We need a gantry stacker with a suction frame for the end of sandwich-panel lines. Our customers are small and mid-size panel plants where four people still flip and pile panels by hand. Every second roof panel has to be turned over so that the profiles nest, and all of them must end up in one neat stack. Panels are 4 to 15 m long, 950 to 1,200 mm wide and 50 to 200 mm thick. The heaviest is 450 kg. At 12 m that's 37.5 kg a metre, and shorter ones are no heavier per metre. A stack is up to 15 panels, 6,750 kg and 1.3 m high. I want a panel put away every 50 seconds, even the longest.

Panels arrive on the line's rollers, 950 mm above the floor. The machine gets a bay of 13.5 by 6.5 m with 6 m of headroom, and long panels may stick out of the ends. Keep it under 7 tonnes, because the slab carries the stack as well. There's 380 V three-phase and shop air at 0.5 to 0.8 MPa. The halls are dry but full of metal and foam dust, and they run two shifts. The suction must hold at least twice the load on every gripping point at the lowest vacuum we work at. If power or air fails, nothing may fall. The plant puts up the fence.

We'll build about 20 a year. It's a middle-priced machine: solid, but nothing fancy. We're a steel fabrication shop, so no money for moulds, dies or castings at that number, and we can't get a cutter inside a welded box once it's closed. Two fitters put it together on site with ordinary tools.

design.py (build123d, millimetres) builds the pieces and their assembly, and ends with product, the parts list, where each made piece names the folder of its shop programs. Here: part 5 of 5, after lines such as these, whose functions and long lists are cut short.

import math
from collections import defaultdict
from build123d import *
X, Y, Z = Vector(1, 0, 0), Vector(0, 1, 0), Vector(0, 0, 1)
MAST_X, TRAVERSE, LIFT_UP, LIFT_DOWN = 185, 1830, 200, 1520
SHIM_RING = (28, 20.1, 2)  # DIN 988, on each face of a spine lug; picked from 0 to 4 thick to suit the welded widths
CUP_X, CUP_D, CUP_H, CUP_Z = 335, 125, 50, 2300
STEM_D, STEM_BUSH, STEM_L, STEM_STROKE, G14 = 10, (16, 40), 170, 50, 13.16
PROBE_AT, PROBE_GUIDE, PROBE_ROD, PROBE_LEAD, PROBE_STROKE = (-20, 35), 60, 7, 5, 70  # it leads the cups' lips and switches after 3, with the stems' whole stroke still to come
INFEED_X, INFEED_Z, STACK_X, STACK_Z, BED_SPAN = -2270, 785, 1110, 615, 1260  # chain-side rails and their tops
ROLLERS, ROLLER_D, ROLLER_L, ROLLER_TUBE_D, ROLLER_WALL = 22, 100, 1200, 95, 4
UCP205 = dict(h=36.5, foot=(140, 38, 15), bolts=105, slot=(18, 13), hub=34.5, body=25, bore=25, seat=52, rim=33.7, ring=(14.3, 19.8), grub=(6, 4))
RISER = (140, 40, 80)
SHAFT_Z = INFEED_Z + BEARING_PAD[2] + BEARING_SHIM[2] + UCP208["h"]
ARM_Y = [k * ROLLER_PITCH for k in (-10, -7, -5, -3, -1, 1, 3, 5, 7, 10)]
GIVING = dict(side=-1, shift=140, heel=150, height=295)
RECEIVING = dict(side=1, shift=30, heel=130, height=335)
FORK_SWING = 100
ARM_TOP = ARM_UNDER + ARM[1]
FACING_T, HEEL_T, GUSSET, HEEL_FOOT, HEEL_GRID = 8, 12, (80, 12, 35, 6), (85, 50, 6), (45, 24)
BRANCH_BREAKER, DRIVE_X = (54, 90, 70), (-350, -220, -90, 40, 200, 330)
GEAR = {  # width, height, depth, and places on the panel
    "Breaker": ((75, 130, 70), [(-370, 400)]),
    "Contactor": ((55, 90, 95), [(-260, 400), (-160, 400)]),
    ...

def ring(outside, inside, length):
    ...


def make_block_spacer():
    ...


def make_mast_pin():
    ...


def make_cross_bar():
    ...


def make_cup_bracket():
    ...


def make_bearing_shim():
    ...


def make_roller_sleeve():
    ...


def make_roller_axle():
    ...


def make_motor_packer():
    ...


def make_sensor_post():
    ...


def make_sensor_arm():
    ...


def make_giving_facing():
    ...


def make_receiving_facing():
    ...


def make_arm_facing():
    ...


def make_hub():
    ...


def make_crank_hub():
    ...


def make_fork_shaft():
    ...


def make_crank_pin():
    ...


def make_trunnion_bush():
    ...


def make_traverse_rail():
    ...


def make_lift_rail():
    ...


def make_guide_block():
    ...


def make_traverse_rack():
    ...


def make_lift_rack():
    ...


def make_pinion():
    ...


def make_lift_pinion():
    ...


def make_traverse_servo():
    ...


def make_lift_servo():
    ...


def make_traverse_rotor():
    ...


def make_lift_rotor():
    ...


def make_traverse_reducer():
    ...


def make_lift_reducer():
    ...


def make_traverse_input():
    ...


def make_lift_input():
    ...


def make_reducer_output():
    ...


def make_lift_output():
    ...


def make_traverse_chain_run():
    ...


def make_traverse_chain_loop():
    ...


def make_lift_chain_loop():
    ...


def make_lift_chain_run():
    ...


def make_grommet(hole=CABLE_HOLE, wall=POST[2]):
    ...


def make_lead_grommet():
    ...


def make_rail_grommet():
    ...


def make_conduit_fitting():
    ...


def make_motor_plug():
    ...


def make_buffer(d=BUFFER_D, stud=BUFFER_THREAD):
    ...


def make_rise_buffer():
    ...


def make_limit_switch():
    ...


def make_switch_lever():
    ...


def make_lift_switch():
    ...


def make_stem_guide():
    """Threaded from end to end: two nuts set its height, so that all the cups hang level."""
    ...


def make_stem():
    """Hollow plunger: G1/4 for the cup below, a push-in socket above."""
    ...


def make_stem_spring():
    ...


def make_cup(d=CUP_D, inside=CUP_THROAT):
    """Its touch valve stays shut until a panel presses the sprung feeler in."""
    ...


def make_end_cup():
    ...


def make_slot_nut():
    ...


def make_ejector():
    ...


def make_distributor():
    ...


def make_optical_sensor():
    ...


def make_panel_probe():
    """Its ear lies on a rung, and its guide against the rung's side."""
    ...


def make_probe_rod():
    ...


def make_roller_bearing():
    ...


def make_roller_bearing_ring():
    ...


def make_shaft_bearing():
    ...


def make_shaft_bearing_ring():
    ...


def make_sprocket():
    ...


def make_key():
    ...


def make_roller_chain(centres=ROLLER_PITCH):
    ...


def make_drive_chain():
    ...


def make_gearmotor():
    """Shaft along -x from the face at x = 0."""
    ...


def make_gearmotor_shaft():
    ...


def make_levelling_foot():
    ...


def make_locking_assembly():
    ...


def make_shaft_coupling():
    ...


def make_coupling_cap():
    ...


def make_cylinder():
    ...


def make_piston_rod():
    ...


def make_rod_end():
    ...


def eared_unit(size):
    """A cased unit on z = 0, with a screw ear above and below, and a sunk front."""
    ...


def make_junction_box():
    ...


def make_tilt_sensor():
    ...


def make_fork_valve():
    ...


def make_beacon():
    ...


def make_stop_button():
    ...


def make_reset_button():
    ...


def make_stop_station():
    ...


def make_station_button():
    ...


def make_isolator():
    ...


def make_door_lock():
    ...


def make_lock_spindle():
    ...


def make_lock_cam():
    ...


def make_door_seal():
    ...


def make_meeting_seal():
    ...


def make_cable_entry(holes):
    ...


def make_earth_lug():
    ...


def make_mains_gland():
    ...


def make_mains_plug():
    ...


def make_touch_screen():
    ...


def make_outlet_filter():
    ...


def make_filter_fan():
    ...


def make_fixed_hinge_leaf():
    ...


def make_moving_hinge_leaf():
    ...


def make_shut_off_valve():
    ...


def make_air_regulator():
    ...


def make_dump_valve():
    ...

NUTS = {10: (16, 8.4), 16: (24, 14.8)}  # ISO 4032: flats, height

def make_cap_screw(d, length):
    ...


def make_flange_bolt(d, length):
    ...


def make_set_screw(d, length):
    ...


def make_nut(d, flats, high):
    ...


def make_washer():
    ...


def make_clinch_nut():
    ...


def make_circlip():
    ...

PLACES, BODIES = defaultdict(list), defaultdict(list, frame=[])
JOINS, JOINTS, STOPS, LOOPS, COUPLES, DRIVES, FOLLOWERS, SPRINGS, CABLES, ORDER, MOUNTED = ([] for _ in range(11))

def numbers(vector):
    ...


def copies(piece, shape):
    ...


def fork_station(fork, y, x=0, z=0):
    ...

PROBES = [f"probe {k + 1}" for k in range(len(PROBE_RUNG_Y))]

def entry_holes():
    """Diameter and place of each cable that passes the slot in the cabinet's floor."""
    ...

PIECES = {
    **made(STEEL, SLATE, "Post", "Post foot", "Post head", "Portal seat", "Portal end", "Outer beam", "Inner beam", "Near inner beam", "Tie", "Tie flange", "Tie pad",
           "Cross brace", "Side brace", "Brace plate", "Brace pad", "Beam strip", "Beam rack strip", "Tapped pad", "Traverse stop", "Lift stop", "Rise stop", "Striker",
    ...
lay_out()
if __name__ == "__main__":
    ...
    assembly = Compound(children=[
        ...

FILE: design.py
        *copies("Bearing shim", make_bearing_shim()),  # Bearing shim
        *copies("Motor packer", make_motor_packer()),  # Motor packer
        *copies("Block spacer", make_block_spacer()),  # Block spacer
        *copies("Cup bracket", make_cup_bracket()),  # Cup bracket
        *copies("Crank pin", make_crank_pin()),  # Crank pin
        *copies("Hub", make_hub()),  # Hub
        *copies("Crank hub", make_crank_hub()),  # Crank hub
        *copies("Roller axle", make_roller_axle()),  # Roller axle
        *copies("Fork shaft", make_fork_shaft()),  # Fork shaft
        *copies("Mast pin", make_mast_pin()),  # Mast pin
        *copies("Trunnion bush", make_trunnion_bush()),  # Trunnion bush
        *copies("Cross bar", make_cross_bar()),  # Cross bar
        *copies("Sensor post", make_sensor_post()),  # Sensor post
        *copies("Sensor arm", make_sensor_arm()),  # Sensor arm
        *copies("Roller sleeve", make_roller_sleeve()),  # Roller sleeve
        *copies("Arm facing", make_arm_facing()),  # Arm facing
        *copies("Giving facing", make_giving_facing()),  # Giving facing
        *copies("Receiving facing", make_receiving_facing()),  # Receiving facing
        *copies("Traverse rail", make_traverse_rail()),  # Traverse rail
        *copies("Lift rail", make_lift_rail()),  # Lift rail
        *copies("Guide block", make_guide_block()),  # Guide block
        *copies("Traverse rack", make_traverse_rack()),  # Traverse rack
        *copies("Lift rack", make_lift_rack()),  # Lift rack
        *copies("Pinion", make_pinion()),  # Pinion
        *copies("Lift pinion", make_lift_pinion()),  # Lift pinion
        *copies("Traverse servo", make_traverse_servo()),  # Traverse servo
        *copies("Traverse rotor", make_traverse_rotor()),  # Traverse rotor
        *copies("Traverse reducer", make_traverse_reducer()),  # Traverse reducer
        *copies("Traverse input", make_traverse_input()),  # Traverse input
        *copies("Traverse output", make_reducer_output()),  # Traverse output
        *copies("Lift servo", make_lift_servo()),  # Lift servo
        *copies("Lift rotor", make_lift_rotor()),  # Lift rotor
        *copies("Lift reducer", make_lift_reducer()),  # Lift reducer
        *copies("Lift input", make_lift_input()),  # Lift input
        *copies("Lift output", make_lift_output()),  # Lift output
        *copies("Traverse chain run", make_traverse_chain_run()),  # Traverse chain run
        *copies("Traverse chain loop", make_traverse_chain_loop()),  # Traverse chain loop
        *copies("Lift chain loop", make_lift_chain_loop()),  # Lift chain loop
        *copies("Lift chain run", make_lift_chain_run()),  # Lift chain run
        *copies("Grommet", make_grommet()),  # Grommet
        *copies("Lead grommet", make_lead_grommet()),  # Lead grommet
        *copies("Rail grommet", make_rail_grommet()),  # Rail grommet
        *copies("Conduit fitting", make_conduit_fitting()),  # Conduit fitting
        *copies("Motor plug", make_motor_plug()),  # Motor plug
        *copies("Buffer", make_buffer()),  # Buffer
        *copies("Rise buffer", make_rise_buffer()),  # Rise buffer
        *copies("Limit switch", make_limit_switch()),  # Limit switch
        *copies("Switch lever", make_switch_lever()),  # Switch lever
        *copies("Lift switch", make_lift_switch()),  # Lift switch
        *copies("Junction box", make_junction_box()),  # Junction box
        *copies("Stem guide", make_stem_guide()),  # Stem guide
        *copies("Stem", make_stem()),  # Stem
        *copies("Stem spring", make_stem_spring()),  # Stem spring
        *copies("Cup", make_cup()),  # Cup
        *copies("End cup", make_end_cup()),  # End cup
        *copies("Slot nut", make_slot_nut()),  # Slot nut
        *copies("Ejector", make_ejector()),  # Ejector
        *copies("Distributor", make_distributor()),  # Distributor
        *copies("Optical sensor", make_optical_sensor()),  # Optical sensor
        *copies("Panel probe", make_panel_probe()),  # Panel probe
        *copies("Probe rod", make_probe_rod()),  # Probe rod
        *copies("Roller bearing", make_roller_bearing()),  # Roller bearing
        *copies("Roller bearing ring", make_roller_bearing_ring()),  # Roller bearing ring
        *copies("Shaft bearing", make_shaft_bearing()),  # Shaft bearing
        *copies("Shaft bearing ring", make_shaft_bearing_ring()),  # Shaft bearing ring
        *copies("Sprocket", make_sprocket()),  # Sprocket
        *copies("Key", make_key()),  # Key
        *copies("Roller chain", make_roller_chain()),  # Roller chain
        *copies("Drive chain", make_drive_chain()),  # Drive chain
        *copies("Gearmotor", make_gearmotor()),  # Gearmotor
        *copies("Gearmotor shaft", make_gearmotor_shaft()),  # Gearmotor shaft
        *copies("Outfeed gearmotor", make_gearmotor()),  # Outfeed gearmotor
        *copies("Outfeed gearmotor shaft", make_gearmotor_shaft()),  # Outfeed gearmotor shaft
        *copies("Levelling foot", make_levelling_foot()),  # Levelling foot
        *copies("Locking assembly", make_locking_assembly()),  # Locking assembly
        *copies("Shaft coupling", make_shaft_coupling()),  # Shaft coupling
        *copies("Coupling cap", make_coupling_cap()),  # Coupling cap
        *copies("Cylinder", make_cylinder()),  # Cylinder
        *copies("Piston rod", make_piston_rod()),  # Piston rod
        *copies("Rod end", make_rod_end()),  # Rod end
        *copies("Tilt sensor", make_tilt_sensor()),  # Tilt sensor
        *copies("Fork valve", make_fork_valve()),  # Fork valve
        *copies("Air regulator", make_air_regulator()),  # Air regulator
        *copies("Shut-off valve", make_shut_off_valve()),  # Shut-off valve
        *copies("Dump valve", make_dump_valve()),  # Dump valve
        *copies("Breaker", eared_unit(GEAR["Breaker"][0])),  # Breaker
        *copies("Lift breaker", eared_unit(BRANCH_BREAKER)),  # Lift breaker
        *copies("Drive breaker", eared_unit(BRANCH_BREAKER)),  # Drive breaker
        *copies("Supply breaker", eared_unit(BRANCH_BREAKER)),  # Supply breaker
        *copies("Contactor", eared_unit(GEAR["Contactor"][0])),  # Contactor
        *copies("Safety relay", eared_unit(GEAR["Safety relay"][0])),  # Safety relay
        *copies("Power supply", eared_unit(GEAR["Power supply"][0])),  # Power supply
        *copies("Controller", eared_unit(GEAR["Controller"][0])),  # Controller
        *copies("Servo drive", eared_unit(GEAR["Servo drive"][0])),  # Servo drive
        *copies("Inverter", eared_unit(GEAR["Inverter"][0])),  # Inverter
        *copies("Braking resistor", eared_unit(GEAR["Braking resistor"][0])),  # Braking resistor
        *copies("Terminal strip", eared_unit(GEAR["Terminal strip"][0])),  # Terminal strip
        *copies("Beacon", make_beacon()),  # Beacon
        *copies("Stop button", make_stop_button()),  # Stop button
        *copies("Reset button", make_reset_button()),  # Reset button
        *copies("Stop station", make_stop_station()),  # Stop station
        *copies("Station button", make_station_button()),  # Station button
        *copies("Isolator", make_isolator()),  # Isolator
        *copies("Door lock", make_door_lock()),  # Door lock
        *copies("Mains gland", make_mains_gland()),  # Mains gland
        *copies("Mains plug", make_mains_plug()),  # Mains plug
        *copies("Panel nut", make_nut(22, 28, 5)),  # Panel nut
        *copies("Touch screen", make_touch_screen()),  # Touch screen
        *copies("Filter fan", make_filter_fan()),  # Filter fan
        *copies("Outlet filter", make_outlet_filter()),  # Outlet filter
        *copies("Fixed hinge leaf", make_fixed_hinge_leaf()),  # Fixed hinge leaf
        *copies("Moving hinge leaf", make_moving_hinge_leaf()),  # Moving hinge leaf
        *copies("Lock spindle", make_lock_spindle()),  # Lock spindle
        *copies("Lock cam", make_lock_cam()),  # Lock cam
        *copies("Door seal", make_door_seal()),  # Door seal
        *copies("Meeting seal", make_meeting_seal()),  # Meeting seal
        *copies("Cable entry", make_cable_entry(entry_holes())),  # Cable entry
        *copies("Earth lug", make_earth_lug()),  # Earth lug
        *copies("Circlip", make_circlip()),  # Circlip
        *copies("Shim ring", ring(*SHIM_RING)),  # Shim ring
        *copies("Stem nut", make_nut(16, 24, 8)),  # Stem nut
        *copies("Clinch nut", make_clinch_nut()),  # Clinch nut
        *copies("Nut M10", make_nut(10, *NUTS[10])),  # Nut M10
        *copies("Nut M16", make_nut(16, *NUTS[16])),  # Nut M16
        *copies("Washer", make_washer()),  # Washer
        *copies("Set screw M6x6", make_set_screw(6, 6)),  # Set screw M6x6
        *copies("Set screw M8x8", make_set_screw(8, 8)),  # Set screw M8x8
        *copies("Set screw M8x10", make_set_screw(8, 10)),  # Set screw M8x10
        *copies("Bolt M6x50", make_flange_bolt(6, 50)),  # Bolt M6x50
        *copies("Bolt M10x20", make_flange_bolt(10, 20)),  # Bolt M10x20
        *copies("Bolt M10x30", make_flange_bolt(10, 30)),  # Bolt M10x30
        *copies("Bolt M14x35", make_flange_bolt(14, 35)),  # Bolt M14x35
        *copies("Screw M5x8", make_cap_screw(5, 8)),  # Screw M5x8
        *copies("Screw M5x10", make_cap_screw(5, 10)),  # Screw M5x10
        *copies("Screw M5x12", make_cap_screw(5, 12)),  # Screw M5x12
        *copies("Screw M5x16", make_cap_screw(5, 16)),  # Screw M5x16
        *copies("Screw M5x30", make_cap_screw(5, 30)),  # Screw M5x30
        *copies("Screw M5x40", make_cap_screw(5, 40)),  # Screw M5x40
        *copies("Screw M6x8", make_cap_screw(6, 8)),  # Screw M6x8
        *copies("Screw M6x10", make_cap_screw(6, 10)),  # Screw M6x10
        *copies("Screw M6x16", make_cap_screw(6, 16)),  # Screw M6x16
        *copies("Screw M6x20", make_cap_screw(6, 20)),  # Screw M6x20
        *copies("Screw M8x14", make_cap_screw(8, 14)),  # Screw M8x14
        *copies("Screw M8x16", make_cap_screw(8, 16)),  # Screw M8x16
        *copies("Screw M8x25", make_cap_screw(8, 25)),  # Screw M8x25
        *copies("Screw M8x30", make_cap_screw(8, 30)),  # Screw M8x30
        *copies("Screw M10x16", make_cap_screw(10, 16)),  # Screw M10x16
        *copies("Screw M10x20", make_cap_screw(10, 20)),  # Screw M10x20
        *copies("Screw M10x25", make_cap_screw(10, 25)),  # Screw M10x25
        *copies("Screw M10x30", make_cap_screw(10, 30)),  # Screw M10x30
        *copies("Screw M10x40", make_cap_screw(10, 40)),  # Screw M10x40
        *copies("Screw M10x50", make_cap_screw(10, 50)),  # Screw M10x50
        *copies("Screw M10x80", make_cap_screw(10, 80)),  # Screw M10x80
        *copies("Screw M12x25", make_cap_screw(12, 25)),  # Screw M12x25
    ])

    PANEL_W, PANEL_T, WIDEST, PAYLOAD, STACK_KG, G = 1000, 100, 1200, 450, 6750, 9.81
    CUP_LOAD = 242
    PICK_X, PICK_Z = fork_station(RECEIVING, 0, RECEIVING["heel"] + PANEL_W / 2).X - MAST_X, SHAFT_Z + ARM_TOP + FACING_T + PANEL_T - CUP_Z
    DROP_X, DROP_Z = STACK_X + BED_SPAN / 2 - MAST_X, STACK_Z + RISER[2] + UCP205["h"] + ROLLER_D / 2 + PANEL_T - CUP_Z
    product = {
        "name": "Gantry panel stacker with suction frame",
        "yearly": 20,
        "pieces": PIECES,
        "bodies": dict(BODIES),
        "joins": JOINS,
        "joints": JOINTS,
        "stops": STOPS,
        "loops": LOOPS,
        "couples": COUPLES,
        "drives": DRIVES,
        "followers": FOLLOWERS,
        "springs": SPRINGS,
        # The vacuum switches release the lift at -80 kPa. If a zone falls to -75 kPa, the lowest working vacuum, the beacon warns and the panel is set down.
        # The cups beyond a shorter panel stay shut, so the lift waits for the probes too.
        "tools": [{"on": "Spine tube-1", "at": [MAST_X, 0, CUP_Z], "payload_kg": PAYLOAD},
                  *[{"on": arm, "at": numbers(fork_station(fork, 0, fork["heel"] + WIDEST / 2, ARM_TOP + FACING_T)), "payload_kg": PAYLOAD}
                    for arm, fork in (("Giving arm-5", GIVING), ("Receiving arm-5", RECEIVING))]],
        # 380 V three-phase, 25 A: plug, 4 x 4 mm2 lead, the strip's supply terminals, isolator, breaker, two contactors in series,
        # then a breaker for each drive: 16 A for the two lifts, 10 A for the two traverses and the two inverters; 9.8 kW of motors.
        # 24 V, 10 A: power supply on a 4 A breaker ahead of the contactors, for controller, safety relay, screen, beacon and fan,
        # for the drives and their brake outputs (1 A each), and for ejectors and sensors behind the strip's fuses.
        # Earth: the lead's earth core ends on the strip's earth terminals; from there a wire of its own goes to the panel, the shell, each door, each left post and each bed,
        # and the carriages are earthed through their MOTOR cables.
        # Air, 0.6 MPa: lockable shut-off valve, filter regulator, a 12 mm hose through each portal to three ejectors; then the dump valve, and a 16 mm hose to each fork valve.
        # A fork valve slows its row onto the angle that the tilt sensor reads, and the rod locks hold it there; they shut whenever their air or 24 V is lost.
        # If a hose comes off, the check valves keep the air in the cylinders; it is let out by their bleed buttons.
        # Each traverse and lift motor (4 and 9 A, 12 and 14 A peak): its own servo drive and braking resistor, by a MOTOR cable of 4 x 1.5 mm2 with the brake's pair in it.
        # Each encoder: its servo drive, by an ENCODER cable. Each bed motor (2.6 A): its inverter, by a MOTOR cable.
        # Lift switches, ejector valves, vacuum switches, probes and the sensors on the bars: the carriage's I/O box, by FIELD cables to the controller.
        # Limit switches, bed sensors, tilt sensors and the pressure switch: the controller's inputs, by a LEAD each to the strip.
        # Fork valves and dump valve: a LEAD each from the strip, with the controller's signals and 24 V through the safety relay's contacts.
        # Stop button and five stop stations: both channels in series at the strip, to the safety relay, which the reset button arms again. It drops the valves at once;
        # the drives ramp down, and after 0.5 s its delayed contacts take their torque off and drop the contactors (stop category 1). The brakes close, and the vacuum stays.
        # The site's fence and light curtains keep people from forks, rollers and frame, and go to the same relay
        "cables": CABLES,
        "order": ORDER,
        "show": [
            {"move": {"infeed": 720, "receiving forks": 93}, "seconds": 0.8},  # the receiving heels dip under the panel's way
            {"move": {"giving forks": 97}, "seconds": 0.8},  # its top edge tips the last 45 onto the receiving arms
            {"move": {"giving forks": FORK_SWING, "receiving forks": 180 - FORK_SWING}, "seconds": 0.3},  # their heels take its lower edge
            {"move": {"giving forks": 0, "receiving forks": 0, "traverse": PICK_X}, "seconds": 0.8},
            {"move": {"lift": PICK_Z, **dict.fromkeys(PROBES, PROBE_LEAD)}, "seconds": 0.7},
            {"move": {"lift": PICK_Z + 500}, "seconds": 0.4},
            {"move": {"traverse": DROP_X}, "seconds": 0.7},
            {"move": {"lift": DROP_Z}, "seconds": 0.5},
            {"move": {"lift": 0, "outfeed": 720, **dict.fromkeys(PROBES, 0)}, "seconds": 0.7},
            {"move": {"traverse": INFEED_X + BED_SPAN / 2 - MAST_X}, "seconds": 0.9},  # the next panel is taken unturned
        ],
        "stands": False,
        "mounted": MOUNTED,
        "spec": {"size": [5600, 12000, None], "grams": 6000000, "volts": 380,
                 "loads": [{"on": "Stem guide-1", "newtons": CUP_LOAD}, {"on": f"Roller sleeve-{ROLLERS + 1}", "newtons": round(G * STACK_KG / ROLLERS)},
                           {"on": "Receiving arm-5", "newtons": round(G * PAYLOAD / len(ARM_Y))}],
                 # A stem passes vacuum, 0.8 bar below the room's pressure
                 "flows": [{"of": "air", "bar": 0.8, "bore": 5, **{end: numbers(PLACES["Stem"][0].position + Z * z) for end, z in (("in", -5), ("out", STEM_L - 5))}}]},
    }
